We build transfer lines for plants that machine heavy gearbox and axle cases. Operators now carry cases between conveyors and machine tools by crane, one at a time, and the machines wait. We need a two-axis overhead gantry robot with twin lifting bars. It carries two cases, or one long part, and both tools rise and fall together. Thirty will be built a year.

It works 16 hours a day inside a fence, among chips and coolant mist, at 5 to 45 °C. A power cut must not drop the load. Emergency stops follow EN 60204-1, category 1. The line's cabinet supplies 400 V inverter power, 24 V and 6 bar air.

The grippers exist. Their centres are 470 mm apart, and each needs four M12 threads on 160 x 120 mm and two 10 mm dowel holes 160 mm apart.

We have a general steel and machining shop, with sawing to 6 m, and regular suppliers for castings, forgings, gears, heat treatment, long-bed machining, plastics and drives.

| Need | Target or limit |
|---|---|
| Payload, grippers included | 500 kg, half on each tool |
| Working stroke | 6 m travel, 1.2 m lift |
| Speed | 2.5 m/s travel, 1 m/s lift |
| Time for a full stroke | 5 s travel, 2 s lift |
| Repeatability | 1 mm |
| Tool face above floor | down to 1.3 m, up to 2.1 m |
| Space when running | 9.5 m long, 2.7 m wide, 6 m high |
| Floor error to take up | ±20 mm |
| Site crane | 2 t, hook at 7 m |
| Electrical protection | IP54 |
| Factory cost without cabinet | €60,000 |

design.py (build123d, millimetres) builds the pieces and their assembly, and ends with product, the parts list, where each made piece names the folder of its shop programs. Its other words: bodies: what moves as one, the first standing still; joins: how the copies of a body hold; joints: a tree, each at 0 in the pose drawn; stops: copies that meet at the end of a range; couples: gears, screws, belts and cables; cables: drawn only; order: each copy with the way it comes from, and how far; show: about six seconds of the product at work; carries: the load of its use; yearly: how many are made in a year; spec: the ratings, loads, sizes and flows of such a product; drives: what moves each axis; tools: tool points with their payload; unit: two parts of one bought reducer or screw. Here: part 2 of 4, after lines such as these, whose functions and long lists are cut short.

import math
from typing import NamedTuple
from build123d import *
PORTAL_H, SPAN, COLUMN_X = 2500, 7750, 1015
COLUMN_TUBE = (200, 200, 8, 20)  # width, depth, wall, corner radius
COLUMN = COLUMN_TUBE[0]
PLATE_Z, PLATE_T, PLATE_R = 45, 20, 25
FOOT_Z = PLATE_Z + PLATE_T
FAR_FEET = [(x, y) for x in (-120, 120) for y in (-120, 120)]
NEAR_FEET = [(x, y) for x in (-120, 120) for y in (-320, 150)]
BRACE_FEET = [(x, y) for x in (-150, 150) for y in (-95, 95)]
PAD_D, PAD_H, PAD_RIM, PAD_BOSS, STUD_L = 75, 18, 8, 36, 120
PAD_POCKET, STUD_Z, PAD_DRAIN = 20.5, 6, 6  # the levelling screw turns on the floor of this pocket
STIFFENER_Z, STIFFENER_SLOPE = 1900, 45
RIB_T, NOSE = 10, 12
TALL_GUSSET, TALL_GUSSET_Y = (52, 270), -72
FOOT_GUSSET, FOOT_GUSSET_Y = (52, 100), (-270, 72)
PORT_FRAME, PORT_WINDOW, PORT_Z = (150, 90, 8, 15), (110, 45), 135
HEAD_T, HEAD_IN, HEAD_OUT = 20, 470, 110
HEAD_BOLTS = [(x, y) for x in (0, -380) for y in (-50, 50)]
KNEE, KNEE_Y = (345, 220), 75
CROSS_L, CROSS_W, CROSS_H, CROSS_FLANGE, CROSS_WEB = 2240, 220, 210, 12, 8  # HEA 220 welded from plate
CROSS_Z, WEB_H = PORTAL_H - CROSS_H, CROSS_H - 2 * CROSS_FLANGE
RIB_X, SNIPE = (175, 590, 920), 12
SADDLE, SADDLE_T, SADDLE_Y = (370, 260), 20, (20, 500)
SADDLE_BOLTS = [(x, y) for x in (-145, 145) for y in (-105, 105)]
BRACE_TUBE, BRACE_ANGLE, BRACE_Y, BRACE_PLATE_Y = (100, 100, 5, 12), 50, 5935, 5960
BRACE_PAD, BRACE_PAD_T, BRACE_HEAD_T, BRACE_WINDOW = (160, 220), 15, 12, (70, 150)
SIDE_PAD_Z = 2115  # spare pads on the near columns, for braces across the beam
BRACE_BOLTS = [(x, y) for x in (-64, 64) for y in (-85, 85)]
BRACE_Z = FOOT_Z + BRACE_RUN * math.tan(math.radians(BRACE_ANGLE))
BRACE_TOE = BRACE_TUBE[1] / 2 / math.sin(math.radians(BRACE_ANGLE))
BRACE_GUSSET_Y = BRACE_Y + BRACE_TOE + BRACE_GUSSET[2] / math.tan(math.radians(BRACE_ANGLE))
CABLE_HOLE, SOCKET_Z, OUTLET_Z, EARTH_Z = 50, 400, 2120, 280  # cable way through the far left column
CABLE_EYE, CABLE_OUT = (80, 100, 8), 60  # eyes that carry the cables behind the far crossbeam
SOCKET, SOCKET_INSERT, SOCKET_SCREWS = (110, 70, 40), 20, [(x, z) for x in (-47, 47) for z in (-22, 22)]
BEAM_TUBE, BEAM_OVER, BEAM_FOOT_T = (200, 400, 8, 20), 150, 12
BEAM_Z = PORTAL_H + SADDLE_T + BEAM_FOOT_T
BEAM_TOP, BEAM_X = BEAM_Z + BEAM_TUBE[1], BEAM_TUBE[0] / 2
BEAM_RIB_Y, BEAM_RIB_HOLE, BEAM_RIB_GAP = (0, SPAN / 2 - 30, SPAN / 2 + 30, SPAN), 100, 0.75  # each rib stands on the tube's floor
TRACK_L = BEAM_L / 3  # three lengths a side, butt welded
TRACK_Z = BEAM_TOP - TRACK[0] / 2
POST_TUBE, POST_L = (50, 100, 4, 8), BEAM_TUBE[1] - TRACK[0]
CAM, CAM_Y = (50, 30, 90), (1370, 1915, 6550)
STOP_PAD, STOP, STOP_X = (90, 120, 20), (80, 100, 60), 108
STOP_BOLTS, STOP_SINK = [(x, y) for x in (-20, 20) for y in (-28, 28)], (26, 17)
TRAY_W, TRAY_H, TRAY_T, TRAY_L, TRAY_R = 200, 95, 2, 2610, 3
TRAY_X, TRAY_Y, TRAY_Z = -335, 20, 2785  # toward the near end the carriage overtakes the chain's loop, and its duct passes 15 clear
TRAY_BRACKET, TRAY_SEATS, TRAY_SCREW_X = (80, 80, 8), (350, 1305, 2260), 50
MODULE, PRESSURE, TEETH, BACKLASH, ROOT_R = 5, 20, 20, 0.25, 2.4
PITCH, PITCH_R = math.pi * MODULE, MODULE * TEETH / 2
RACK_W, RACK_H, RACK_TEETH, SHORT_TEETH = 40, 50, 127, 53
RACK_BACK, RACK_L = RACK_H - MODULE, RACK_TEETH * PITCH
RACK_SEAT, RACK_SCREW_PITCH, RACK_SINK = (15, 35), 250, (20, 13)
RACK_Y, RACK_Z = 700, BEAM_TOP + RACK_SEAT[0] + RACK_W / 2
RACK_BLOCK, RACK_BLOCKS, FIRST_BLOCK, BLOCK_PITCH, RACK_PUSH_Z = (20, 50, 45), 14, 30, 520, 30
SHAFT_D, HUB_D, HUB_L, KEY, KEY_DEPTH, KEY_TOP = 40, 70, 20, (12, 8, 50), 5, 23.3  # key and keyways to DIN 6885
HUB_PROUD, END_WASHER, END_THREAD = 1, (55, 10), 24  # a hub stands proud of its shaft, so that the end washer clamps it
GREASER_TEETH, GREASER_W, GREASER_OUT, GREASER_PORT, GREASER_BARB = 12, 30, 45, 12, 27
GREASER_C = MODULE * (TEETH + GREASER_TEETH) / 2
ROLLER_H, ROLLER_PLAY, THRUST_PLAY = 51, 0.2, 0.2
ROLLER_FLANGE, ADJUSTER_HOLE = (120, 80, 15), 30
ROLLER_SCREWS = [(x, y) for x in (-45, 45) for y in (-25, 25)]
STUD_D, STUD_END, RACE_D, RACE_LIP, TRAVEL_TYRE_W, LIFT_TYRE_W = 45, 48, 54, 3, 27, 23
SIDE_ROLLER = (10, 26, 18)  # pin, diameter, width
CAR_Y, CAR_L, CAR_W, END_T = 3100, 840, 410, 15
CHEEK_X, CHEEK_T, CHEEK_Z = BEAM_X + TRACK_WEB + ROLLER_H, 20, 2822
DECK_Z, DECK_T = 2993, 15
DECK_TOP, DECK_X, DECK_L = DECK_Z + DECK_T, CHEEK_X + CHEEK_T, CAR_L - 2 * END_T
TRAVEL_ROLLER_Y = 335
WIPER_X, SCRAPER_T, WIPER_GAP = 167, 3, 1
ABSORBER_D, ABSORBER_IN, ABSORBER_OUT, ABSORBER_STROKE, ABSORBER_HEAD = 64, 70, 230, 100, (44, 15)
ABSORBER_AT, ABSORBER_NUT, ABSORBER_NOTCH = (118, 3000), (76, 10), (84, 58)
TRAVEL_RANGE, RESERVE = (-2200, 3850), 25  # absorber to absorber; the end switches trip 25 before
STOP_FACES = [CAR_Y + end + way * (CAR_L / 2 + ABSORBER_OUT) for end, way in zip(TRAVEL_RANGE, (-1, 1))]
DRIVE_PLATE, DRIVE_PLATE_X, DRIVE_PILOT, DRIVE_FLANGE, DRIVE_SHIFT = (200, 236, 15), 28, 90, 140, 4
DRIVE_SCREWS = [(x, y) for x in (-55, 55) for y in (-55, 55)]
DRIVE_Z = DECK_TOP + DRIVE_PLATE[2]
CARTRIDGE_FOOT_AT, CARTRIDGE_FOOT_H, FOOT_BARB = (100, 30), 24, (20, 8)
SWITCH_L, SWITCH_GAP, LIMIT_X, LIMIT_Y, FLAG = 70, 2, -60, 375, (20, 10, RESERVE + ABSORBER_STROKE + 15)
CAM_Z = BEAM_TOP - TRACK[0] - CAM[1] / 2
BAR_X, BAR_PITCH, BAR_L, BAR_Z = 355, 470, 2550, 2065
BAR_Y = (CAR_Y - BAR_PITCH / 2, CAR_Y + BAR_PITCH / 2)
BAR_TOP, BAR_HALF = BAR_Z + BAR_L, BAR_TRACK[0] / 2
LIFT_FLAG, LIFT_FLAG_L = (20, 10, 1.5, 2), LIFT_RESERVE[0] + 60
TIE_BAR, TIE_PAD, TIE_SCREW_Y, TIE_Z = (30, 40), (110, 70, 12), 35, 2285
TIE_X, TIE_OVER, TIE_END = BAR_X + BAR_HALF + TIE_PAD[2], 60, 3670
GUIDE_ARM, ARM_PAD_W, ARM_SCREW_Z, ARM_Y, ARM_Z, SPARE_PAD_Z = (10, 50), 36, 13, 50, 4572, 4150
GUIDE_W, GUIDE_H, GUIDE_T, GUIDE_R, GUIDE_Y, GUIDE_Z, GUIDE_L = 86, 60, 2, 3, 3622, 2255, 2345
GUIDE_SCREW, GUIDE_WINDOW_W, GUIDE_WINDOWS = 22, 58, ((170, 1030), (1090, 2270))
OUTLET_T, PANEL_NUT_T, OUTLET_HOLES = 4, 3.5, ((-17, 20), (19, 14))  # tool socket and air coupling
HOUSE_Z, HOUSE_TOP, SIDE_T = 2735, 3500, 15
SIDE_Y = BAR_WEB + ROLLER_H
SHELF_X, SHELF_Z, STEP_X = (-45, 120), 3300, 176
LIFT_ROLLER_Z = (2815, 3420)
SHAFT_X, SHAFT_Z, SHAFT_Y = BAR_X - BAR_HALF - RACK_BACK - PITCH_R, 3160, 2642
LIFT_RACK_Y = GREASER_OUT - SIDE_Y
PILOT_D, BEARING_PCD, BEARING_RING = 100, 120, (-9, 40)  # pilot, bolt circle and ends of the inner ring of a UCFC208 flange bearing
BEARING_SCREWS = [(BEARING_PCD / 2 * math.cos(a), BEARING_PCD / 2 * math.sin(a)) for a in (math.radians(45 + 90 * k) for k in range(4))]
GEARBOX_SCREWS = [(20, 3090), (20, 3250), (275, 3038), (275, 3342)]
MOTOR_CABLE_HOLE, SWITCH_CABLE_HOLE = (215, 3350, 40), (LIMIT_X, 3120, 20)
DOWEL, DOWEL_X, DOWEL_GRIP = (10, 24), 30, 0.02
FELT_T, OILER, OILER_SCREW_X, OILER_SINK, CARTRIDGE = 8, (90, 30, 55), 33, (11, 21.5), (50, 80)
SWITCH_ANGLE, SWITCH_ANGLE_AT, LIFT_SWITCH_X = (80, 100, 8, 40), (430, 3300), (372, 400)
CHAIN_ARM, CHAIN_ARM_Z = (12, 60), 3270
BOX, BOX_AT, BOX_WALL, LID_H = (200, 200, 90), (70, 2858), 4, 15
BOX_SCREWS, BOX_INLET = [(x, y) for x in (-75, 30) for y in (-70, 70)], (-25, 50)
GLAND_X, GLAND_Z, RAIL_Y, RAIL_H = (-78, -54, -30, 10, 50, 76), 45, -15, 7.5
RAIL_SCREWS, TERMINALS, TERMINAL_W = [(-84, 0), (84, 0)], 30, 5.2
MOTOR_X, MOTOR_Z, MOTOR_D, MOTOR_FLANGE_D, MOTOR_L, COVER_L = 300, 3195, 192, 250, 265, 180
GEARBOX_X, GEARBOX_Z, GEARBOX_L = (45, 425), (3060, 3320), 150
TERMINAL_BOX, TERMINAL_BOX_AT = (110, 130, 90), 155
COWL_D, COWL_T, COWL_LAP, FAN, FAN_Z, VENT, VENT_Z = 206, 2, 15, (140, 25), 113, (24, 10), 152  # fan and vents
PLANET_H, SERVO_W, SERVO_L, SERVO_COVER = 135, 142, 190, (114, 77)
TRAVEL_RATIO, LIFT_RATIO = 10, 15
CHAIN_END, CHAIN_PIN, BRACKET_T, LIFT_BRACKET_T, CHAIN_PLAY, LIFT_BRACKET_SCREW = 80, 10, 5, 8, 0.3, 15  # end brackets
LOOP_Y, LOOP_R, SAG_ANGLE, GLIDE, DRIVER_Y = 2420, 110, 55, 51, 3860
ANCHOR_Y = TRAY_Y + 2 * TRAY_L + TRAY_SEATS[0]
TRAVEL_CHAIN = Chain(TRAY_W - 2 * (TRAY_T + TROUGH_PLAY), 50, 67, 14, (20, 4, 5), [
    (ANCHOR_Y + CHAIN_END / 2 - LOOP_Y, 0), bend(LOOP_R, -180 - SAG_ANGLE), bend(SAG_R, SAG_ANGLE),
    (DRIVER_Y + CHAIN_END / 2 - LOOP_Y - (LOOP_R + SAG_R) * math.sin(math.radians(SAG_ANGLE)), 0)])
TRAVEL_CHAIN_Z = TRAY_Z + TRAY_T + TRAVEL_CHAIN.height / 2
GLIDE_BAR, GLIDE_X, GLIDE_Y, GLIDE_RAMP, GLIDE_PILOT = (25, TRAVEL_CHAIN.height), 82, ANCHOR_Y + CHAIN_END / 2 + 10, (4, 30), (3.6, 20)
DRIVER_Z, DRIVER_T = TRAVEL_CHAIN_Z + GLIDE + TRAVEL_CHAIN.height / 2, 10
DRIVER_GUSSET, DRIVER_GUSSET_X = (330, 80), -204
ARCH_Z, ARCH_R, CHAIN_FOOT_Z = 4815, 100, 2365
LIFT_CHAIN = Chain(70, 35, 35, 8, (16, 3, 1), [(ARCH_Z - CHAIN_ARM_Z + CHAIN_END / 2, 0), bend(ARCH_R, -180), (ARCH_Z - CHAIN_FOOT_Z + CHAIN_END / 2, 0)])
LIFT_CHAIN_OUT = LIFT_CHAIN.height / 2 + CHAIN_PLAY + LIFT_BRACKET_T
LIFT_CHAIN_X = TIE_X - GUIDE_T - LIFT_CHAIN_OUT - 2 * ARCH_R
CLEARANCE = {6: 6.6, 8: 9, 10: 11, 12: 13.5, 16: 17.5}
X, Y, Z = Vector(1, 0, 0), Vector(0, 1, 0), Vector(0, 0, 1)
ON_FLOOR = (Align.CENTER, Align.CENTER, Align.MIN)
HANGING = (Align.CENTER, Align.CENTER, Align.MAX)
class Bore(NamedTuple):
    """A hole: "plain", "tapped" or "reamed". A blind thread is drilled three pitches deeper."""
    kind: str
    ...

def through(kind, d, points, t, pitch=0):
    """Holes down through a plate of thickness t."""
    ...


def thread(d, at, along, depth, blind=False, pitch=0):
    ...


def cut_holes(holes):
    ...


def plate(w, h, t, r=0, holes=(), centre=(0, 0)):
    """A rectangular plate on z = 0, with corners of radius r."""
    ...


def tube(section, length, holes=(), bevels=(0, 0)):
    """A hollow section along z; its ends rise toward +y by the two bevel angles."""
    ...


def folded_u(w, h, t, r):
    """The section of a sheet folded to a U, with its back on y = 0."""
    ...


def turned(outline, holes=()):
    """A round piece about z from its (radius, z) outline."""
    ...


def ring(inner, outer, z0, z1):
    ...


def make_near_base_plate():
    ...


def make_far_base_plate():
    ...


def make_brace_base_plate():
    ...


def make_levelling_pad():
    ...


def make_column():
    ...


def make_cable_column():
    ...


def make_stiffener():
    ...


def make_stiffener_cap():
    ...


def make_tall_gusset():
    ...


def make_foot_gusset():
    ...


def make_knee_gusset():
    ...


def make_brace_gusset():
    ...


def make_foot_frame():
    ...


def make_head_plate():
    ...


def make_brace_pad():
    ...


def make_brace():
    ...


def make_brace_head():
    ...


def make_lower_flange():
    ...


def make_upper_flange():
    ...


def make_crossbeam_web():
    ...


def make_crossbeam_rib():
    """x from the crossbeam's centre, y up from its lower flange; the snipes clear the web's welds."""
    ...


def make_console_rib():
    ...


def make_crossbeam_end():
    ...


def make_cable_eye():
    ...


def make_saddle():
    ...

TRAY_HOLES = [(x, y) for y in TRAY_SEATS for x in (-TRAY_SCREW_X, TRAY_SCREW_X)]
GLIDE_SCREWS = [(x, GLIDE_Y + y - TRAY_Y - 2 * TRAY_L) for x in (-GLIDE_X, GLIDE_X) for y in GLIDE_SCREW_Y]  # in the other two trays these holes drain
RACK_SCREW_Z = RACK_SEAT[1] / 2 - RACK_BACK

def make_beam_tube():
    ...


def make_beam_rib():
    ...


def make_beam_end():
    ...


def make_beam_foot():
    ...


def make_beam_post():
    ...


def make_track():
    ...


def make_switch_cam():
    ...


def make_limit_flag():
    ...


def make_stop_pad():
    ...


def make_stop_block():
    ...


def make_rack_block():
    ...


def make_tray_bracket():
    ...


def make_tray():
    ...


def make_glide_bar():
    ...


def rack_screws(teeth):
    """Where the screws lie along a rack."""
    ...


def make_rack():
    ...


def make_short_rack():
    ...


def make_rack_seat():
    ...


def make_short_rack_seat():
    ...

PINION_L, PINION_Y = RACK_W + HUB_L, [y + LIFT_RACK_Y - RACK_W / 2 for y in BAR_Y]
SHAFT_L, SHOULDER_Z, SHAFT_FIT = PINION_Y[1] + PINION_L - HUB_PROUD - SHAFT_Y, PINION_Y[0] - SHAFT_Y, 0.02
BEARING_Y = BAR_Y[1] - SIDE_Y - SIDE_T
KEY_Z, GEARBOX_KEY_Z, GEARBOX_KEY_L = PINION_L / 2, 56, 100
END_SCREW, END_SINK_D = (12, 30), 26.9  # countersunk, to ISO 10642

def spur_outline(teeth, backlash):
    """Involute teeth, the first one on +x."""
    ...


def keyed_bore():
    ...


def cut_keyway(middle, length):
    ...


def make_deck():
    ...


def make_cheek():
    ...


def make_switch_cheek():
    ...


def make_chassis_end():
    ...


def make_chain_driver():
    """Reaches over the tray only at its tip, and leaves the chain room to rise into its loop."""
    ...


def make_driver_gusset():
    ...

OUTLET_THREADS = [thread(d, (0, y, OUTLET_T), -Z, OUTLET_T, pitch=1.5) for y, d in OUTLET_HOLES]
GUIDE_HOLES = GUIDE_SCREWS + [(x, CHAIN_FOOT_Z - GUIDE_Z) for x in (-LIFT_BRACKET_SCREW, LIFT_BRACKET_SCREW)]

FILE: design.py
def make_chain_guide():
    with BuildPart() as part:
        extrude(Plane.XZ * folded_u(GUIDE_W, GUIDE_H, GUIDE_T, GUIDE_R), amount=-GUIDE_L)
        with BuildSketch():
            for start, end in GUIDE_WINDOWS:
                with Locations((0, (start + end) / 2)):
                    RectangleRounded(GUIDE_WINDOW_W, end - start, 5)
            with Locations(GUIDE_HOLES):
                Circle(CLEARANCE[6] / 2)
        extrude(amount=GUIDE_T, mode=Mode.SUBTRACT)
    return part.part


def make_outlet_plate():
    return plate(GUIDE_H, GUIDE_W, OUTLET_T, 4, OUTLET_THREADS, (LIFT_CHAIN_OUT + GUIDE_T - GUIDE_H / 2, 0))


def make_lift_flag():
    return tube(LIFT_FLAG, LIFT_FLAG_L)


# Bought parts

HEX = {6: (10, 4, 5.2, 3.2), 8: (13, 5.3, 6.8, 4), 10: (16, 6.4, 8.4, 5), 12: (18, 7.5, 10.8, 6), 16: (24, 10, 14.8, 8), 20: (30, 12.5, 18, 10)}  # flats, head, nut, thin nut
SOCKET_HEAD = {4: (7, 3), 5: (8.5, 4), 6: (10, 5), 8: (13, 6), 10: (16, 8), 12: (18, 10), 16: (24, 14)}  # head, key


def hexagon(flats):
    with BuildSketch() as sketch:
        RegularPolygon(flats / 2, 6, major_radius=False)
    return sketch.sketch


def cap_screw(d, length):
    head, key = SOCKET_HEAD[d]
    with BuildPart() as part:
        Cylinder(d / 2, length, align=HANGING)
        Cylinder(head / 2, d, align=ON_FLOOR)
        extrude(Plane.XY.offset(d) * hexagon(key), amount=-0.55 * d, mode=Mode.SUBTRACT)
    return part.part


def button_screw(length):
    with BuildPart() as part:
        add(turned([(0, -length), (3, -length), (3, 0), (5.25, 0), (5.25, 0.5), (4.7, 1.4), (2.6, 3.3), (0, 3.3)]))
        extrude(Plane.XY.offset(3.3) * hexagon(4), amount=-2, mode=Mode.SUBTRACT)
    return part.part


def make_end_screw():
    (d, length), head = END_SCREW, END_SINK_D / 2
    with BuildPart() as part:
        add(turned([(0, -length), (d / 2, -length), (d / 2, d / 2 - head), (head, 0), (0, 0)]))
        extrude(hexagon(8), amount=-4.5, mode=Mode.SUBTRACT)
    return part.part


def make_glide_screw():
    return turned([(0, -19), (0.5, -19), (2.4, -15.2), (2.4, 0), (4.55, 0), (4.55, 2.3), (3, 4), (0, 4)])


def hex_bolt(d, length):
    with BuildPart() as part:
        Cylinder(d / 2, length, align=HANGING)
        extrude(hexagon(HEX[d][0]), amount=HEX[d][1])
    return part.part


def set_screw(d, length):
    with BuildPart() as part:
        Cylinder(d / 2, length, align=HANGING)
        extrude(hexagon(d / 2), amount=-0.39 * length, mode=Mode.SUBTRACT)
    return part.part


def nut(d, thin=False):
    with BuildPart() as part:
        extrude(hexagon(HEX[d][0]), amount=HEX[d][3 if thin else 2])
        Hole(d / 2)
    return part.part


def parallel_key(length):
    with BuildPart() as part:
        with BuildSketch(Plane((SHAFT_D / 2 - KEY_DEPTH, 0, 0), x_dir=Z, z_dir=X)):
            SlotOverall(length, KEY[0])
        extrude(amount=KEY[1])
    return part.part


def make_dowel():
    with BuildPart() as part:
        Cylinder(DOWEL[0] / 2, DOWEL[1], align=ON_FLOOR)
        chamfer(part.edges().filter_by(GeomType.CIRCLE), 1)
    return part.part


ROLLER_FLANGE_HOLES = through("tapped", 12, ROLLER_SCREWS, ROLLER_FLANGE[2])
SIDE_ROLLER_Z = ROLLER_H - THRUST_PLAY - SIDE_ROLLER[1] / 2


def roller_stud(tyre_w):
    """Flange, stud, inner race and the side roller's pin. The grease nipple and the side roller's adjuster are sunk in the back of the flange."""
    (pin, side_d, side_w), stud, race, t = SIDE_ROLLER, STUD_D / 2, RACE_D / 2, ROLLER_FLANGE[2]
    low, high, sunk = STUD_END - tyre_w + RACE_LIP, STUD_END - RACE_LIP, t - 3
    with BuildPart() as part:
        add(plate(*ROLLER_FLANGE, 5, ROLLER_FLANGE_HOLES))
        add(turned([(0, t), (stud, t), (stud, low), (race, low), (race, high), (stud, high), (stud, STUD_END), (0, STUD_END)]))
        with Locations((0, 0, SIDE_ROLLER_Z - side_d / 2 - 0.5)):
            Box(side_d + 1, side_w + 0.1, side_d, align=ON_FLOOR, mode=Mode.SUBTRACT)
        with Locations(Plane(SIDE_ROLLER_Z * Z, z_dir=Y)):
            Cylinder(pin / 2, side_w + 2)
        Cylinder(ADJUSTER_HOLE / 2 - 1, sunk, align=ON_FLOOR, mode=Mode.SUBTRACT)
        with Locations((-6, 0, sunk)):
            add(turned([(0, 0), (4, 0), (4, -4), (2.2, -5), (3.25, -8), (2, -11), (0, -11)]))
        with Locations((8, 0, sunk)):
            add(extrude(hexagon(8), amount=-5, mode=Mode.PRIVATE))
    return part.part


def tyre(gap, width):
    """The outer ring, with its seals drawn as lips on either side of the race."""
    r, lip, race, low, edge = (gap - ROLLER_PLAY) / 2, STUD_D / 2 + 0.1, RACE_D / 2 + 0.03, STUD_END - width, 1
    half = [(race, RACE_LIP - 0.05), (lip, RACE_LIP - 0.05), (lip, 0), (r - edge, 0), (r, edge)]
    return turned([(x, low + z) for x, z in half] + [(x, STUD_END - z) for x, z in reversed(half)])


def make_side_roller():
    pin, d, width = SIDE_ROLLER
    return ring(pin + 0.06, d, -width / 2, width / 2)


def buffer(d, length, stud, stud_l):
    r, edge = d / 2, d / 8
    return turned([(0, -stud_l), (stud / 2, -stud_l), (stud / 2, 0), (r, 0), (r, length - edge), (r - edge, length), (0, length)])


ABSORBER_FRONT = ABSORBER_OUT - ABSORBER_HEAD[1] - ABSORBER_STROKE


def make_absorber_body():
    """Threaded M64 x 2 all along; z = 0 lies in the outer face of the chassis."""
    r, floor = ABSORBER_D / 2, ABSORBER_FRONT - ABSORBER_STROKE - 40
    return turned([(0, -ABSORBER_IN), (r - 2, -ABSORBER_IN), (r, 2 - ABSORBER_IN), (r, ABSORBER_FRONT - 2), (r - 2, ABSORBER_FRONT), (10, ABSORBER_FRONT), (10, floor), (0, floor)])


def make_absorber_rod():
    (d, h), tail = ABSORBER_HEAD, ABSORBER_FRONT - 35
    return turned([(0, tail), (10, tail), (10, ABSORBER_OUT - h), (d / 2, ABSORBER_OUT - h), (d / 2, ABSORBER_OUT - 2), (d / 2 - 2, ABSORBER_OUT), (0, ABSORBER_OUT)])


def make_absorber_nut():
    d, t = ABSORBER_NUT
    with BuildPart() as part:
        add(ring(ABSORBER_D, d, 0, t))
        with PolarLocations(d / 2, 4, 45):  # slots for a hook spanner
            Box(5, 7, t, align=ON_FLOOR, mode=Mode.SUBTRACT)
    return part.part


def make_cartridge():
    r, h = CARTRIDGE[0] / 2, CARTRIDGE[1]
    return turned([(2, -9), (6, -9), (6, 0), (12, 0), (r, 14), (r, h - 3), (r - 3, h), (0, h), (0, 10), (2, 10)])


def make_switch():
    """Its sensing face is on z = 0."""
    return turned([(0, 0), (6, 0), (6, SWITCH_L - 2), (4, SWITCH_L), (0, SWITCH_L)])


def gland(d, flats, h, bore):
    with BuildPart() as part:
        Cylinder(d / 2, 8, align=HANGING)
        extrude(hexagon(flats), amount=3.5)
        add(turned([(0, 0), (d / 2, 0), (d / 2, 5.5), (flats * 0.56, 5.5), (flats * 0.56, h - 5), (d / 2 - 0.4, h), (0, h)]))
        Hole(bore / 2)
    return part.part


GREASER_END = GREASER_OUT + GREASER_W / 2
GREASER_THREAD, FOOT_THREAD = (thread(12, z * Z, -Z, 10, pitch=1.5) for z in (GREASER_END + GREASER_PORT, CARTRIDGE_FOOT_H))


def greaser_axle(end, feed, barb=0):
    """Screws into its plate on z = 0. The grease comes along the feed holes and out into the foam through a cross hole."""
    near, far = GREASER_OUT - GREASER_W / 2 - 0.2, GREASER_END + 0.2
    with BuildPart() as part:
        add(turned([(0, -12), (5, -12), (5, 0), (9, 0), (9, near), (6, near), (6, far), (9.5, far), (9.5, end), (0, end)]))
        extrude(hexagon(19), amount=10)
        if barb:
            Cylinder(3, barb, align=HANGING)
        cut_holes([*feed, Bore("plain", 2.5, Vector(6, 0, GREASER_OUT), -X, 12)])
    return part.part


def make_greaser_axle():
    """The cartridge screws into its free end."""
    return greaser_axle(GREASER_THREAD.at.Z, [Bore("plain", 4, GREASER_THREAD.at, -Z, GREASER_PORT + GREASER_W / 2 + 2), GREASER_THREAD])


def make_hose_axle():
    """Hangs close over the beam, and is fed by a hose through its stud."""
    return greaser_axle(GREASER_END + 3, [Bore("plain", 4, -GREASER_BARB * Z, Z, GREASER_BARB + GREASER_OUT + 2)], GREASER_BARB)


def make_cartridge_foot():
    reach, z = FOOT_BARB
    with BuildPart() as part:
        Cylinder(5, 12, align=HANGING)
        extrude(hexagon(19), amount=CARTRIDGE_FOOT_H)
        with Locations(Plane(z * Z, z_dir=Y)):
            Cylinder(3, reach, align=ON_FLOOR)
        cut_holes([FOOT_THREAD, Bore("plain", 5, FOOT_THREAD.at, -Z, CARTRIDGE_FOOT_H - z + 3), Bore("plain", 4, Vector(0, reach, z), -Y, reach)])
    return part.part


def make_greaser():
    with BuildPart() as part:
        extrude(Plane.XY.offset(GREASER_OUT - GREASER_W / 2) * spur_outline(GREASER_TEETH, 0.6), amount=GREASER_W, dir=Z)
        Hole(6.05)
    return part.part


def make_bearing_housing():
    """UCFC208, its face on z = 0 and its pilot below."""
    pilot = (PILOT_D - 0.03) / 2
    return turned([(28, -11), (pilot - 1, -11), (pilot, -10), (pilot, 0), (72.5, 0), (72.5, 12), (48, 12), (46, 25), (28, 25), (28, 14), (31, 14), (31, 0), (28, 0)],
                  through("plain", 14, BEARING_SCREWS, 12))


BEARING_SET_SCREW = thread(8, (27.9, 0, 32), -X, 9, pitch=1.25)


def make_bearing_ring():
    r, (low, high) = SHAFT_D / 2, BEARING_RING
    return turned([(r, low + 1), (r + 1, low), (27.9, low), (27.9, 0.1), (30.9, 0.1), (30.9, 13.9), (27.9, 13.9), (27.9, high), (r + 1, high), (r, high - 1)], [BEARING_SET_SCREW])


def motor_stator(outline, length, bore):
    """A motor's frame with its winding and both end shields, from the flange on z = 0."""
    with BuildPart() as part:
        extrude(outline, amount=length)
        with Locations((0, 0, 25)):
            Cylinder(bore / 2, length - 50, align=ON_FLOOR, mode=Mode.SUBTRACT)
        Hole(bore * 0.15 + 0.05)
    return part.part


def motor_rotor(length, bore, pinion_r, pinion_l, brake_l, tail):
    """Pinion end, rotor stack, brake disc and encoder stub."""
    shaft, stack, disc, mid = bore * 0.15, bore / 2 - 0.5, bore * 0.45, length + brake_l / 3
    return turned([(0, -pinion_l), (pinion_r, -pinion_l), (pinion_r, 0), (shaft, 0), (shaft, 25.1), (stack, 25.1), (stack, length - 25.1), (shaft, length - 25.1),
                   (shaft, mid - 4), (disc, mid - 4), (disc, mid + 4), (shaft, mid + 4), (shaft, length + brake_l), (5, length + brake_l), (5, length + brake_l + tail), (0, length + brake_l + tail)])


def motor_brake(length, bore, brake_l, d):
    shaft, disc, mid = bore * 0.15 + 1, bore * 0.45 + 1, length + brake_l / 3
    return turned([(shaft, length), (d / 2, length), (d / 2, length + brake_l + 1), (shaft, length + brake_l + 1), (shaft, mid + 4.3), (disc, mid + 4.3), (disc, mid - 4.3), (shaft, mid - 4.3)])


def motor_encoder(z, h):
    return turned([(5.1, z), (29, z), (29, z + h), (0, z + h), (0, z + h - 8), (5.1, z + h - 8)])


def motor_cover(d, z, h, edge, wall):
    with BuildPart() as part:
        with Locations((0, 0, z)):
            Cylinder(d / 2, h, align=ON_FLOOR)
        fillet(part.edges().group_by(Axis.Z)[-1], edge)
        offset(amount=-wall, openings=part.faces().sort_by(Axis.Z)[0])
    return part.part


LIFT_BORE, LIFT_BRAKE_L, SERVO_BORE, SERVO_BRAKE_L = 90, 80, 80, 36
MOTOR_OFFSET = math.hypot(MOTOR_X - SHAFT_X, MOTOR_Z - SHAFT_Z)
MOTOR_PINION_R = MOTOR_OFFSET / (LIFT_RATIO + 1)
MOTOR_GLANDS, SERVO_PLUGS, PLUG_Y, PLUG_Z = (-25, 25), (-22, 22), SERVO_W / 2 + 24, 110


def make_lift_gear_case():
    """Drawn at its x and height, from the side plate on z = 0 toward the motor."""
    (x0, x1), (z0, z1) = GEARBOX_X, GEARBOX_Z
    with BuildPart() as part:
        with BuildSketch() as outline:
            with Locations(((x0 + x1) / 2, (z0 + z1) / 2)):
                Rectangle(x1 - x0, z1 - z0)
            fillet(outline.vertices().group_by(Axis.X)[-1], MOTOR_FLANGE_D / 2)
            fillet(outline.vertices().group_by(Axis.X)[0], 25)
        extrude(amount=GEARBOX_L)
        fillet(part.edges().group_by(Axis.Z)[-1], 8)
        extrude(Plane.XY.offset(30) * offset(outline.sketch, -8, mode=Mode.PRIVATE), amount=GEARBOX_L - 50, mode=Mode.SUBTRACT)
        with BuildSketch():  # lugs
            for x, z in GEARBOX_SCREWS:
                with Locations((x + 15, z) if x < x0 else (x, z + math.copysign(15, SHAFT_Z - z))):
                    SlotCenterToCenter(30, 36, rotation=0 if x < x0 else 90)
        extrude(amount=18)
        with Locations((SHAFT_X, SHAFT_Z)):
            Cylinder((PILOT_D - 0.03) / 2, 8, align=HANGING)
        chamfer(part.edges().group_by(Axis.Z)[0], 1)
        cut_holes(through("plain", CLEARANCE[12], GEARBOX_SCREWS, 18) + [Bore("plain", 60.1, Vector(SHAFT_X, SHAFT_Z, -8), Z, GEARBOX_L + 3),
                                                                       Bore("plain", 36, Vector(MOTOR_X, MOTOR_Z, GEARBOX_L), -Z, 25)])
    return part.part


def make_lift_hollow_shaft():
    """With its wheel, whose teeth aren't drawn."""
    wheel = MOTOR_OFFSET - MOTOR_PINION_R - 0.5
    with BuildPart() as part:
        add(turned([(SHAFT_D / 2, -4), (SHAFT_D / 2 + 1, -5), (30, -5), (30, 30.1), (40, 30.1), (40, 90), (wheel, 90), (wheel, 125), (40, 125), (40, GEARBOX_L - 20.1),
                    (30, GEARBOX_L - 20.1), (30, GEARBOX_L - 6), (0, GEARBOX_L - 6), (0, 115), (SHAFT_D / 2, 115)]))
        extrude(Plane.XY.offset(-5) * keyed_bore(), amount=120, mode=Mode.SUBTRACT)
    return part.part


def make_lift_stator():
    with BuildSketch() as outline:
        Circle(MOTOR_D / 2)
    w, length, h = TERMINAL_BOX
    with BuildPart() as part:
        add(motor_stator(outline.sketch, MOTOR_L, LIFT_BORE))
        add(ring(MOTOR_D - 10, MOTOR_FLANGE_D, 0, 15))
        with BuildSketch(Plane((0, MOTOR_D / 2 - 20, TERMINAL_BOX_AT), x_dir=X, z_dir=Y)):
            Rectangle(w - 30, length - 30)
        extrude(amount=25)
        with BuildSketch(Plane((0, MOTOR_D / 2, TERMINAL_BOX_AT), x_dir=X, z_dir=Y)):
            RectangleRounded(w, length, 12)
        extrude(amount=h)
        chamfer(part.edges().group_by(Axis.Y)[-1], 5)
        with Locations([(x, MOTOR_CABLE_HOLE[1] - MOTOR_Z, TERMINAL_BOX_AT - length / 2) for x in MOTOR_GLANDS]):
            Cylinder(13, 25, align=HANGING)
    return part.part


def make_lift_cowl():
    """The fan draws air through the vents underneath and blows it out along the frame, between the four lugs."""
    with BuildPart() as part:
        add(motor_cover(COWL_D, MOTOR_L - COWL_LAP, COVER_L + COWL_LAP, 14, COWL_T))
        with Locations((0, 0, MOTOR_L - COWL_LAP)), PolarLocations(MOTOR_D / 2, 4, 45):
            Box((COWL_D - MOTOR_D - COWL_T) / 2, 12, COWL_LAP, align=(Align.MIN, Align.CENTER, Align.MIN))
        with Locations((0, 0, MOTOR_L + VENT_Z)), PolarLocations(COWL_D / 2, 13, 210, 130):
            Box(4 * COWL_T, VENT[1], VENT[0], mode=Mode.SUBTRACT)
    return part.part


def make_lift_fan():
    """A bought axial fan in its baffle; the blades stand still."""
    (d, h), z = FAN, MOTOR_L + FAN_Z
    with BuildPart() as part:
        add(turned([(d / 2, z), (COWL_D / 2 - COWL_T, z), (COWL_D / 2 - COWL_T, z + 2), (d / 2 + 3, z + 2), (d / 2 + 3, z + h), (d / 2, z + h)]))
        with Locations((0, 0, z + h / 2)):
            Cylinder(d / 5, h)
            with PolarLocations(d / 3, 5):
                Box(d / 3, h, 1.5, rotation=(35, 0, 0))
    return part.part


def make_planet_case():
    with BuildPart() as part:
        with BuildSketch():
            RectangleRounded(DRIVE_FLANGE, DRIVE_FLANGE, 12)
        extrude(amount=12)
        Cylinder(DRIVE_FLANGE / 2 - 5, PLANET_H, align=ON_FLOOR)
        Cylinder((DRIVE_PILOT - 0.03) / 2, 10, align=HANGING)
        chamfer(part.edges().group_by(Axis.Z)[0], 1)
        cut_holes(through("plain", CLEARANCE[10], DRIVE_SCREWS, 12) + [Bore("plain", 45.1, -10 * Z, Z, 70), Bore("plain", 104, 60 * Z, Z, 60), Bore("plain", 24, 120 * Z, Z, PLANET_H - 120)])
    return part.part


PINION_DROP = DRIVE_Z - RACK_Z + RACK_W / 2
OUTPUT_THREAD = thread(12, (HUB_PROUD - PINION_DROP) * Z, Z, END_THREAD, blind=True)


def make_planet_output():
    """Shaft and planet carrier; the planets aren't drawn."""
    r, end, shoulder = (SHAFT_D - SHAFT_FIT) / 2, HUB_PROUD - PINION_DROP, PINION_L - PINION_DROP  # keyed shaft end 40 h7 for the pinion's H7 bore
    with BuildPart() as part:
        add(turned([(0, end), (r - 1, end), (r, end + 1), (r, shoulder), (22.5, shoulder), (22.5, 60.1), (50, 60.1), (50, 119.9), (9, 119.9), (9, 80), (0, 80)], [OUTPUT_THREAD]))
        cut_keyway(KEY_Z - PINION_DROP, KEY[2])
    return part.part


def make_servo_stator():
    with BuildSketch() as outline:
        Rectangle(SERVO_W, SERVO_W)
        chamfer(outline.vertices(), 45)
    with BuildPart() as part:
        add(motor_stator(outline.sketch, SERVO_L, SERVO_BORE))
        for x in SERVO_PLUGS:  # angled M23 sockets for power and encoder
            with Locations((x, SERVO_W / 2 - 12, PLUG_Z + 50)):
                Box(28, 50, 28, align=(Align.CENTER, Align.MIN, Align.CENTER))
            with Locations((x, PLUG_Y, PLUG_Z)):
                Cylinder(13, 50, align=ON_FLOOR)
    return part.part


LID_SCREWS = [(x * (BOX[0] / 2 - 9), y * (BOX[1] / 2 - 9)) for x in (-1, 1) for y in (-1, 1)]
GLAND_D = (12, 12, 12, 20, 12, 12)
BOX_THREADS = [thread(d, (x, BOX[1] / 2, GLAND_Z), -Y, BOX_WALL, pitch=1.5) for x, d in zip(GLAND_X, GLAND_D)]
BOX_THREADS += [thread(20, (*BOX_INLET, 0), Z, BOX_WALL, pitch=1.5)] + [thread(5, (x, y, BOX[2] - LID_H), -Z, 16) for x, y in LID_SCREWS]
BOX_THREADS += [thread(4, (x, RAIL_Y, BOX_WALL + 8), -Z, 10) for x, _ in RAIL_SCREWS]


def make_junction_box():
    w, d, h = BOX
    with BuildPart() as part:
        with BuildSketch():
            RectangleRounded(w, d, 9)
        extrude(amount=h - LID_H)
        with BuildSketch(Plane.XY.offset(BOX_WALL)):
            Rectangle(w - 2 * BOX_WALL, d - 2 * BOX_WALL)
            with Locations(LID_SCREWS):
                Rectangle(12, 12, mode=Mode.SUBTRACT)
        extrude(amount=h, mode=Mode.SUBTRACT)
        with Locations([(x, RAIL_Y, BOX_WALL) for x, _ in RAIL_SCREWS]):
            Cylinder(6, 8, align=ON_FLOOR)
        cut_holes(BOX_THREADS + through("plain", CLEARANCE[6], BOX_SCREWS, BOX_WALL))
    return part.part


def make_box_lid():
    with BuildPart() as part:
        with BuildSketch():
            RectangleRounded(*BOX[:2], 9)
        extrude(amount=LID_H)
        chamfer(part.edges().group_by(Axis.Z)[-1], 2)
        Box(BOX[0] - 32, BOX[1] - 32, LID_H - BOX_WALL, align=ON_FLOOR, mode=Mode.SUBTRACT)
        with Locations([(x, y, LID_H) for x, y in LID_SCREWS]):
            CounterBoreHole(2.75, 5, 6)
    return part.part


def make_terminal_rail():
    """Top hat to EN 60715, TS 35 x 7.5."""
    with BuildPart() as part:
        with BuildSketch(Plane.YZ):
            Polygon((-13.5, 0), (13.5, 0), (13.5, 6.5), (17.5, 6.5), (17.5, RAIL_H), (12.5, RAIL_H), (12.5, 1), (-12.5, 1), (-12.5, RAIL_H), (-17.5, RAIL_H), (-17.5, 6.5), (-13.5, 6.5), align=None)
        extrude(amount=90, both=True)
        cut_holes(through("plain", 4.5, RAIL_SCREWS, 1))
    return part.part


def make_terminal_block():
    """A row of terminals, whose feet clip round the lips of the rail."""
    with BuildPart() as part:
        with Locations((0, 0, 4.5)):
            Box(TERMINALS * TERMINAL_W, 46, 12, align=ON_FLOOR)
            with GridLocations(TERMINAL_W, 0, TERMINALS, 1):
                Box(TERMINAL_W - 0.6, 46, 38, align=ON_FLOOR)
        with Locations((0, 0, RAIL_H)):
            Box(160, 35, 1, align=HANGING, mode=Mode.SUBTRACT)
            Box(160, 32, 3, align=HANGING, mode=Mode.SUBTRACT)
    return part.part


LUG_T, LUG_L = 2, 28  # ring terminal of the earth lead


def make_earth_lug():
    with BuildPart() as part:
        with BuildSketch():
            Circle(8)
            Rectangle(LUG_L, 7, align=(Align.MIN, Align.CENTER))
            Circle(4.2, mode=Mode.SUBTRACT)
        extrude(amount=LUG_T)
        with Locations(Plane((LUG_L, 0, 4.5), z_dir=X)):
            Cylinder(4.4, 14, align=HANGING)
    return part.part


def grommet(d, wall):
    """Lines a cable hole in a wall that lies below z = 0."""
    hole, inner, lip = d / 2, d / 2 - 3.5, d / 2 + 1.5
    return turned([(inner, 2), (inner + 1, 3), (hole + 3, 3), (hole + 4, 2), (hole + 4, 0), (hole, 0), (hole, -wall), (lip, -wall), (hole - 1, -wall - 3), (inner, -wall - 3)])


def make_base_socket():
    w, h, out = SOCKET
    with BuildPart() as part:
        with BuildSketch():
            RectangleRounded(w, h, 5)
        extrude(amount=5)
        with BuildSketch():
            RectangleRounded(w - 30, h - 10, 5)
        extrude(amount=out)
        Cylinder(CABLE_HOLE / 2 - 2, SOCKET_INSERT, align=HANGING)
        with Locations((0, 0, out)):
            Box(w - 38, h - 18, 15, align=HANGING, mode=Mode.SUBTRACT)
        with Locations((w / 2 - 21, 0, out)):  # coding rib
            Box(4, 6, 15, align=HANGING)
        cut_holes(through("plain", 5.5, SOCKET_SCREWS, 5))
    return part.part


def outlet(d):
    return turned([(0, -8), (d / 2, -8), (d / 2, 0), (d / 2 + 3, 0), (d / 2 + 3, 6), (d / 2 + 1, 6), (d / 2 + 1, 24), (d / 2 - 2, 24), (d / 2 - 2, 12), (0, 12)])


def panel_nut(d):
    with BuildPart() as part:
        extrude(hexagon(round(1.2 * d)), amount=PANEL_NUT_T)
        Hole(d / 2)
    return part.part


def on_line(line, s):
    """The place at length s along a chain's centre line; its x points the way."""
    x = y = heading = 0
    for k, (length, turn) in enumerate(line, 1):
        step = s if k == len(line) else min(s, length)
        swing = math.radians(turn * step / length)
        chord = 2 * step / swing * math.sin(swing / 2) if swing else step
        x, y, heading, s = x + chord * math.cos(heading + swing / 2), y + chord * math.sin(heading + swing / 2), heading + swing, s - step
    return Location((x, y, 0), (0, 0, math.degrees(heading)))


def chain_length(chain):
    return sum(length for length, _ in chain.line)


LIFT_BRACKET_HOLES = through("tapped", 6, [(0, y) for y in (-LIFT_BRACKET_SCREW, LIFT_BRACKET_SCREW)], LIFT_BRACKET_T)


def make_travel_chain_bracket():
    """Sits inside an end link of the travel chain, with a pin in each side band; x from the chain's middle."""
    inside, middle = TRAVEL_CHAIN.width - 2 * (TRAVEL_CHAIN.side + CHAIN_PLAY), TRAVEL_CHAIN.height / 2
    with BuildPart() as part:
        Box(inside, CHAIN_END - 20, middle + 15, align=ON_FLOOR)
        with Locations(Plane(middle * Z, z_dir=X)):
            Cylinder(CHAIN_PIN / 2, TRAVEL_CHAIN.width - 4)
        with Locations((0, 0, BRACKET_T)):
            Box(inside - 2 * BRACKET_T, CHAIN_END, TRAVEL_CHAIN.height, align=ON_FLOOR, mode=Mode.SUBTRACT)
        cut_holes(through("plain", CLEARANCE[6], [(-TRAY_SCREW_X, 0), (TRAY_SCREW_X, 0)], BRACKET_T))
    return part.part

def make_lift_chain_bracket():
    inside = LIFT_CHAIN.width + 2 * CHAIN_PLAY
    with BuildPart() as part:
        Box(CHAIN_END - 20, inside + 5, LIFT_CHAIN.height, align=ON_FLOOR)
        with Locations((0, 0, LIFT_BRACKET_T)):
            Box(CHAIN_END, inside, LIFT_CHAIN.height, align=ON_FLOOR, mode=Mode.SUBTRACT)
        cut_holes([*LIFT_BRACKET_HOLES, Bore("plain", CHAIN_PIN + 0.1, Vector(0, -inside, LIFT_CHAIN_OUT), Y, 2 * inside)])
    return part.part


def energy_chain(chain, bare=0):
    """bare: how many links at each end have no rungs."""
    length, half, (rung_l, rung_t, inset) = chain_length(chain), chain.height / 2, chain.rung
    count = round(length / chain.pitch)
    step = length / count
    joints = [k * step for k in range(count + 1)]
    edge = [(0, half), *[(s + a, half - b) for s in joints[1:-1] for a, b in ((-4, 0), (0, 5), (4, 0))], (length, half)]
    inside = chain.width - 2 * chain.side
    links = Face(Wire.make_polygon([(on_line(chain.line, s) * Pos(0, side * y)).position for side in (-1, 1) for s, y in edge[::-side]]))
    sides = [Solid.extrude(Pos(0, 0, z) * links, chain.side * Z) for z in (inside / 2, -chain.width / 2)]
    rung = Box(rung_l, rung_t, inside + 2).solid()
    rungs = [on_line(chain.line, s + step / 2) * Pos(0, side * (half - inset - rung_t / 2)) * rung for s in joints[bare:-1 - bare] for side in (-1, 1)]
    return sides[0].fuse(sides[1], *rungs)


def travel_chain(keep):
    """The lower run (Keep.TOP), or the loop with the upper run (Keep.BOTTOM). The end links have eyes for the brackets' pins."""
    links = energy_chain(TRAVEL_CHAIN, bare=1)
    with BuildPart() as part:
        add(links)
        with Locations([on_line(TRAVEL_CHAIN.line, s) for s in (CHAIN_END / 2, chain_length(TRAVEL_CHAIN) - CHAIN_END / 2)]):
            Cylinder(CHAIN_PIN / 2 + 0.05, TRAVEL_CHAIN.width, mode=Mode.SUBTRACT)
        split(bisect_by=Plane((0, -GLIDE / 2, 0), z_dir=Y), keep=keep)
    return part.solids().sort_by(SortBy.VOLUME)[-1]


def make_lift_chain():
    """The pins of its last link snap into the bracket on the guide. Those of its first link are left out."""
    links, last = energy_chain(LIFT_CHAIN), on_line(LIFT_CHAIN.line, chain_length(LIFT_CHAIN) - CHAIN_END / 2)
    with BuildPart() as part:
        add(links)
        with Locations([last * Pos(0, 0, side * LIFT_CHAIN.width / 2) for side in (-1, 1)]):
            Cylinder(CHAIN_PIN / 2, 5.6)
    return part.part


# Places

def at(x, y, z, up=Z, along=None):
    """A place whose z points along up and whose x points along along."""
    return Plane((x, y, z), x_dir=along if along is not None else (Y if abs(up.X) > 0.5 else X), z_dir=up).location


def across(y, t, x=0, z=0):
    """A plate that stands across the beam, its middle at y."""
    return at(x, y + t / 2, z, -Y)


def spots(place, points, z=0):
    return [place * Pos(x, y, z) for x, y in points]


FLIP = Rot(180, 0, 0)
COLUMNS = [Pos(side * COLUMN_X, y) for y in (0, SPAN) for side in (1, -1)]  # near right, near left, far right, far left
HEADS = [place * Rot(0, 0, 180 * (k % 2)) for k, place in enumerate(COLUMNS)]
PORTALS = [Location(), Pos(0, SPAN) * Rot(0, 0, 180)]
BRACE_FLOOR = Pos(-COLUMN_X, BRACE_PLATE_Y)
FEET = [spot for place, feet in zip([*COLUMNS, BRACE_FLOOR], (NEAR_FEET, NEAR_FEET, FAR_FEET, FAR_FEET, BRACE_FEET)) for spot in spots(place, feet)]
BRACE_SEAT = at(-COLUMN_X, SPAN - COLUMN / 2, BRACE_Z, -Y)
SADDLES = [portal * Pos(0, y, PORTAL_H) for portal in PORTALS for y in SADDLE_Y]
STOPS = [Pos(STOP_X, y + way * STOP[1] / 2, BEAM_TOP) for y, way in zip(STOP_FACES, (-1, 1))]
TRAYS = [Pos(TRAY_X, TRAY_Y + k * TRAY_L, TRAY_Z) for k in range(3)]
TRAY_SCREWS = [tray * Pos(x, y, TRAY_T) for tray in TRAYS for x, y in TRAY_HOLES if abs(tray.position.Y + y - ANCHOR_Y) > 1]
TRAVEL_RACKS = [at(0, RACK_Y + k * RACK_L, RACK_Z, -X, Y) for k in range(4)]
LIFT_RACKS = [at(SHAFT_X + PITCH_R, y + LIFT_RACK_Y, BAR_TOP - RACK_L, -X, Z) for y in BAR_Y]
RACK_SCREWS = [place * at(x, RACK_SINK[1] - RACK_W / 2, RACK_SCREW_Z, -Y) for k, place in enumerate(TRAVEL_RACKS + LIFT_RACKS) for x in rack_screws(SHORT_TEETH if k == 3 else RACK_TEETH)]
BLOCK_Y = [RACK_Y + FIRST_BLOCK + k * BLOCK_PITCH for k in range(RACK_BLOCKS)]

# The overhung load presses the right travel rollers on their lower track, 10 kN each, and the left ones on their upper track, 3.6 kN each.
# A bar's four rollers are set crosswise against opposite flanges, in the play of their screw holes, so that the bar cannot rock.
ROLLERS = [at(side * CHEEK_X, CAR_Y + y, TRACK_Z - side * ROLLER_PLAY / 2, -side * X) for side in (1, -1) for y in (-TRAVEL_ROLLER_Y, TRAVEL_ROLLER_Y)]
ROLLERS += [at(BAR_X + lean * side * ROLLER_PLAY / 2, y + side * SIDE_Y, z, -side * Y, Z) for y in BAR_Y for side in (-1, 1) for z, lean in zip(LIFT_ROLLER_Z, (1, -1))]
SIDE_ROLLERS = [roller * at(0, 0, SIDE_ROLLER_Z, Y) for roller in ROLLERS]
WIPERS = [at(side * WIPER_X, CAR_Y + end * CAR_L / 2, TRACK_Z, end * Y, side * end * Z) for end in (-1, 1) for side in (1, -1)]  # the near pair oil the tracks
OILERS = [at(BAR_X, y + side * (SIDE_Y + SIDE_T / 2), z, way * Z, side * way * X) for z, way in ((HOUSE_TOP, 1), (HOUSE_Z, -1)) for y in BAR_Y for side in (-1, 1)]
BLOCKS = [place * Pos(0, 0, FELT_T) for place in OILERS] + [place * Pos(0, 0, FELT_T + SCRAPER_T) for place in WIPERS[:2]]
ABSORBERS = [at(ABSORBER_AT[0], CAR_Y + end * CAR_L / 2, ABSORBER_AT[1], end * Y) for end in (-1, 1)]
TIE_MID = TIE_X + TIE_BAR[0] / 2
TIE_PADS = [at(BAR_X + BAR_HALF, y, TIE_Z, X) for y in BAR_Y]
ARM_PADS = [at(BAR_X + BAR_HALF, y + b, z, X) for b, z in ((ARM_Y, ARM_Z), (0, SPARE_PAD_Z)) for y in BAR_Y]  # the lower two are spare
GUIDE_SIDE_Y, LIFT_SWITCH_Z = GUIDE_Y - GUIDE_W / 2, SWITCH_ANGLE_AT[1] + SWITCH_ANGLE[3] / 2
ANGLE_Y = BAR_Y[1] + SIDE_Y + SIDE_T + SWITCH_ANGLE[1]
SWITCHES = [Pos(LIMIT_X, CAR_Y + y, BEAM_TOP + FLAG[1] + SWITCH_GAP) for y in (-LIMIT_Y, LIMIT_Y)] + [at(BEAM_X + CAM[0] + SWITCH_GAP, CAR_Y, CAM_Z, X)]
SWITCHES += [at(x, GUIDE_SIDE_Y - LIFT_FLAG[1] - SWITCH_GAP, LIFT_SWITCH_Z, -Y) for x in LIFT_SWITCH_X]
SWITCH_NUTS = [Pos(LIMIT_X, CAR_Y + y, DECK_Z) * FLIP for y in (-LIMIT_Y, LIMIT_Y)] + [at(DECK_X, CAR_Y, CAM_Z, X)] + [at(x, ANGLE_Y, LIFT_SWITCH_Z, Y) for x in LIFT_SWITCH_X]


def meshed(first_gap, centre):
    """The angle that turns a pinion's key away from its rack and puts a tooth in a gap."""
    return 180 + math.degrees(((first_gap - centre + PITCH / 2) % PITCH - PITCH / 2) / PITCH_R)


def greaser_turn(pinion_turn, toward):
    """The angle of a greaser that lies in the direction toward from its pinion."""
    return toward + 180 + 180 / GREASER_TEETH - (pinion_turn - toward) * TEETH / GREASER_TEETH


TRAVEL_TURN, LIFT_TURN = meshed(RACK_Y, CAR_Y), meshed(BAR_TOP - RACK_L, SHAFT_Z)
DRIVE = Pos(-PITCH_R, CAR_Y, DRIVE_Z)
SERVO = DRIVE * Pos(0, 0, PLANET_H)
SHAFT = at(SHAFT_X, 0, SHAFT_Z, Y) * Rot(0, 0, -LIFT_TURN)
PINIONS = [DRIVE * Pos(0, 0, -PINION_DROP) * Rot(0, 0, TRAVEL_TURN)] + [SHAFT * Pos(0, 0, y) for y in PINION_Y]
GREASERS = [Pos(-PITCH_R, CAR_Y + GREASER_C, DECK_TOP) * Rot(0, 0, greaser_turn(TRAVEL_TURN, 90)) * FLIP]
GREASERS += [at(SHAFT_X, y - SIDE_Y, SHAFT_Z + GREASER_C, Y) * Rot(0, 0, -greaser_turn(LIFT_TURN, 90)) for y in BAR_Y]
CARTRIDGE_FOOT = DRIVE * Pos(CARTRIDGE_FOOT_AT)
BEARING, GEARBOX_Y = at(SHAFT_X, BEARING_Y, SHAFT_Z, -Y, Z), BAR_Y[0] - SIDE_Y - SIDE_T
END_WASHERS = [PINIONS[0] * FLIP, PINIONS[2] * Pos(0, 0, PINION_L)]
GEARBOX, MOTOR = at(0, GEARBOX_Y, 0, -Y), at(MOTOR_X, GEARBOX_Y - GEARBOX_L, MOTOR_Z, -Y)
BOX_PLACE, SOCKET_PLACE = Pos(*BOX_AT, SHELF_Z), at(-COLUMN_X, SPAN + COLUMN / 2, SOCKET_Z, Y)
EARTH_PLACE = at(-COLUMN_X, SPAN + COLUMN / 2, EARTH_Z, Y, Z)
CABLE_EYES = [Pos(x, SPAN + CROSS_W / 2 + CABLE_OUT, z + 2) for x, z in ((-COLUMN_X, CROSS_Z), (TRAY_X, PORTAL_H - CROSS_FLANGE))]
RAIL_PLACE = BOX_PLACE * Pos(0, RAIL_Y, BOX_WALL + 8)
TRAVEL_CHAIN_PLACE = at(TRAY_X, ANCHOR_Y + CHAIN_END / 2, TRAVEL_CHAIN_Z, X, -Y)
LIFT_CHAIN_PLACE = at(LIFT_CHAIN_X, GUIDE_Y, CHAIN_ARM_Z - CHAIN_END / 2, -Y, Z)
GUIDE = at(TIE_X, GUIDE_Y, GUIDE_Z, -X, -Y)
OUTLET = Pos(LIFT_CHAIN_X + 2 * ARCH_R, GUIDE_Y, GUIDE_Z - OUTLET_T)
TRAVEL_BRACKETS = [Pos(TRAY_X, ANCHOR_Y, TRAY_Z + TRAY_T), Pos(TRAY_X, DRIVER_Y, DRIVER_Z) * FLIP]
LIFT_BRACKETS = [at(LIFT_CHAIN_X - LIFT_CHAIN_OUT, GUIDE_Y, CHAIN_ARM_Z, X, Z), at(TIE_X - GUIDE_T, GUIDE_Y, CHAIN_FOOT_Z, -X, Z)]

if __name__ == "__main__":
    def copies(piece, places):
        return [place * piece for place in places]

    def both_sides(y):
        """Gussets on the two sides of a near column."""
        return [place * at(side * COLUMN / 2, y + side * RIB_T / 2, FOOT_Z, -side * Y, side * X) for place in COLUMNS[:2] for side in (1, -1)]

    def portal_ribs(ribs):
        return [portal * at(x - side * RIB_T / 2, 0, CROSS_Z + CROSS_FLANGE, side * X, side * Y) for portal in PORTALS for x, side in ribs]

    RIBS = [(way * x, side) for side in (-1, 1) for x in RIB_X for way in (-1, 1) if (x, side) != (RIB_X[0], 1)]
    assembly = Compound(children=[
        *copies(make_near_base_plate(), [place * Pos(0, 0, PLATE_Z) for place in COLUMNS[:2]]),  # Near base plate
        *copies(make_far_base_plate(), [place * Pos(0, 0, PLATE_Z) for place in COLUMNS[2:]]),  # Far base plate
        BRACE_FLOOR * Pos(0, 0, PLATE_Z) * make_brace_base_plate(),  # Brace base plate-1
        *copies(make_levelling_pad(), FEET),  # Levelling pad
        *copies(set_screw(20, STUD_L), [foot * Pos(0, 0, STUD_Z + STUD_L) for foot in FEET]),  # Levelling stud
        *copies(nut(20), [foot * Pos(0, 0, FOOT_Z) for foot in FEET]),  # Levelling nut
        *copies(make_column(), [place * Pos(0, 0, FOOT_Z) for place in COLUMNS[:3]]),  # Column
        COLUMNS[3] * Pos(0, 0, FOOT_Z) * make_cable_column(),  # Cable column-1
        *copies(make_stiffener(), [place * Pos(0, -COLUMN, FOOT_Z) for place in COLUMNS[:2]]),  # Stiffener
        *copies(make_stiffener_cap(), [place * Pos(0, -COLUMN, STIFFENER_Z) * Rot(STIFFENER_SLOPE, 0, 0) for place in COLUMNS[:2]]),  # Stiffener cap
        *copies(make_tall_gusset(), both_sides(TALL_GUSSET_Y)),  # Tall gusset
        *copies(make_foot_gusset(), [place for y in FOOT_GUSSET_Y for place in both_sides(y)]),  # Foot gusset
        *copies(make_foot_frame(), [place * at(0, -1.5 * COLUMN, PORT_Z, -Y) for place in COLUMNS[:2]]),  # Foot frame
        *copies(make_head_plate(), [head * Pos(0, 0, CROSS_Z - HEAD_T) for head in HEADS]),  # Head plate
        *copies(make_knee_gusset(), [head * at(-COLUMN / 2, y + RIB_T / 2, CROSS_Z - HEAD_T, -Y, -X) for head in HEADS for y in (-KNEE_Y, KNEE_Y)]),  # Knee gusset
        *copies(make_brace_pad(), [head * at(COLUMN / 2, 0, SIDE_PAD_Z, X) for head in HEADS[:2]] + [BRACE_SEAT]),  # Brace pad
        Pos(-COLUMN_X, BRACE_Y, FOOT_Z) * Rot(BRACE_ANGLE - 90, 0, 0) * make_brace(),  # Brace-1
        BRACE_SEAT * Pos(0, 0, BRACE_PAD_T) * make_brace_head(),  # Brace head-1
        *copies(make_brace_gusset(), [Pos(-COLUMN_X, BRACE_Y - BRACE_TOE, FOOT_Z) * Rot(BRACE_ANGLE, 0, 0), at(-COLUMN_X, BRACE_GUSSET_Y + RIB_T, FOOT_Z, -Y)]),  # Brace gusset
        *copies(cap_screw(12, 25), spots(BRACE_SEAT, BRACE_BOLTS, BRACE_PAD_T + BRACE_HEAD_T)),  # Brace bolt
        *copies(make_lower_flange(), [portal * Pos(0, 0, CROSS_Z) for portal in PORTALS]),  # Lower flange
        *copies(make_upper_flange(), [portal * Pos(0, 0, PORTAL_H - CROSS_FLANGE) for portal in PORTALS]),  # Upper flange
        *copies(make_crossbeam_web(), [portal * across(0, CROSS_WEB, z=CROSS_Z + CROSS_H / 2) for portal in PORTALS]),  # Crossbeam web
        *copies(make_crossbeam_rib(), portal_ribs(RIBS)),  # Crossbeam rib
        *copies(make_console_rib(), portal_ribs([(-RIB_X[0], 1), (RIB_X[0], 1)])),  # Console rib
        *copies(make_crossbeam_end(), [portal * at(x, 0, CROSS_Z + CROSS_H / 2, X) for portal in PORTALS for x in (-CROSS_L / 2 - RIB_T, CROSS_L / 2)]),  # Crossbeam end
        *copies(make_cable_eye(), CABLE_EYES),  # Cable eye
        *copies(make_saddle(), SADDLES),  # Saddle
        *copies(hex_bolt(16, 30), [spot for head in HEADS for spot in spots(head, HEAD_BOLTS, CROSS_Z + CROSS_FLANGE)]),  # Head bolt
        *copies(make_beam_tube(), [at(0, y, BEAM_Z + BEAM_TUBE[1] / 2, -Y) for y in (SPAN / 2, SPAN + BEAM_OVER)]),  # Beam tube
        *copies(make_beam_rib(), [across(y, RIB_T, z=BEAM_Z + BEAM_TUBE[1] / 2 - BEAM_RIB_GAP) for y in BEAM_RIB_Y]),  # Beam rib
        *copies(make_beam_end(), [portal * at(0, -BEAM_OVER, BEAM_Z + BEAM_TUBE[1] / 2, -Y) for portal in PORTALS]),  # Beam end
        *copies(make_beam_foot(), [saddle * Pos(0, 0, SADDLE_T) for saddle in SADDLES]),  # Beam foot
        *copies(make_beam_post(), [portal * Pos(side * (BEAM_X + POST_TUBE[0] / 2), 0, BEAM_Z) for portal in PORTALS for side in (1, -1)]),  # Beam post
        *copies(make_track(), [portal * at(BEAM_X, k * TRACK_L - BEAM_OVER, TRACK_Z, Y, Z) for portal in PORTALS for k in range(3)]),  # Track
        *copies(hex_bolt(16, 30), [spot for saddle in SADDLES for spot in spots(saddle, SADDLE_BOLTS, SADDLE_T + BEAM_FOOT_T)]),  # Saddle bolt
        *copies(make_switch_cam(), [across(y, CAM[2], BEAM_X + CAM[0] / 2, CAM_Z) for y in CAM_Y]),  # Switch cam
        *copies(make_limit_flag(), [at(LIMIT_X, CAR_Y + end + way * (LIMIT_Y - RESERVE), BEAM_TOP + FLAG[1] / 2, way * Y) for end, way in zip(TRAVEL_RANGE, (-1, 1))]),  # Limit flag
        *copies(make_stop_pad(), STOPS),  # Stop pad
        *copies(make_stop_block(), [stop * Pos(0, 0, STOP_PAD[2]) for stop in STOPS]),  # Stop block
        *copies(cap_screw(16, 60), [spot for stop in STOPS for spot in spots(stop, STOP_BOLTS, STOP_PAD[2] + STOP[2] - STOP_SINK[1])]),  # Stop bolt
        *copies(make_rack_seat(), TRAVEL_RACKS[:3] + LIFT_RACKS),  # Rack seat
        TRAVEL_RACKS[3] * make_short_rack_seat(),  # Short rack seat-1
        *copies(make_rack(), TRAVEL_RACKS[:3] + LIFT_RACKS),  # Rack
        TRAVEL_RACKS[3] * make_short_rack(),  # Short rack-1
        *copies(cap_screw(12, 40), RACK_SCREWS),  # Rack screw
        *copies(make_rack_block(), [Pos(RACK_BACK + RACK_BLOCK[0] / 2, y, BEAM_TOP) for y in BLOCK_Y]),  # Rack block
        *copies(hex_bolt(8, 30), [at(RACK_BACK + 30, y, BEAM_TOP + RACK_PUSH_Z, X) for y in BLOCK_Y]),  # Rack setting screw
        *copies(nut(8, thin=True), [at(RACK_BACK + RACK_BLOCK[0], y, BEAM_TOP + RACK_PUSH_Z, X) for y in BLOCK_Y]),  # Rack setting nut
        *copies(make_tray_bracket(), [tray * at(-TRAY_W / 2, y + TRAY_BRACKET[0] / 2, 0, X, -Y) for tray in TRAYS for y in TRAY_SEATS]),  # Tray bracket
        *copies(make_tray(), TRAYS),  # Tray
        *copies(button_screw(10), TRAY_SCREWS),  # Tray screw
        *copies(make_glide_bar(), [Pos(TRAY_X + x, GLIDE_Y, TRAY_Z + TRAY_T) for x in (-GLIDE_X, GLIDE_X)]),  # Glide bar
        *copies(make_glide_screw(), [spot * FLIP for spot in spots(TRAYS[2], GLIDE_SCREWS)]),  # Glide screw
        *copies(grommet(CABLE_HOLE, COLUMN_TUBE[2]), [SOCKET_PLACE * Pos(0, SOCKET_Z - OUTLET_Z), *[eye * Pos(0, 0, CABLE_EYE[2]) for eye in CABLE_EYES]]),  # Column grommet
        EARTH_PLACE * make_earth_lug(),  # Earth lug-1
        EARTH_PLACE * Pos(0, 0, LUG_T) * cap_screw(8, 10),  # Earth screw-1
        SOCKET_PLACE * make_base_socket(),  # Base socket-1
        *copies(cap_screw(5, 12), spots(SOCKET_PLACE, SOCKET_SCREWS, 5)),  # Socket screw
        Pos(0, CAR_Y, DECK_Z) * make_deck(),  # Deck-1
        at(CHEEK_X, CAR_Y, 0, X) * make_switch_cheek(),  # Switch cheek-1
        at(-DECK_X, CAR_Y, 0, X) * make_cheek(),  # Cheek-1
        *copies(make_chassis_end(), [across(CAR_Y + end * (CAR_L - END_T) / 2, END_T) for end in (-1, 1)]),  # Chassis end
        Pos(0, CAR_Y, DRIVER_Z) * make_chain_driver(),  # Chain driver-1
        at(DRIVER_GUSSET_X, CAR_Y + CAR_L / 2, DRIVER_Z + DRIVER_T, X) * make_driver_gusset(),  # Driver gusset-1
        *copies(make_absorber_body(), ABSORBERS),  # Absorber body
        *copies(make_absorber_rod(), ABSORBERS),  # Absorber rod
        *copies(make_absorber_nut(), [place * Pos(0, 0, z) for place in ABSORBERS for z in (-END_T - ABSORBER_NUT[1], 0)]),  # Absorber nut
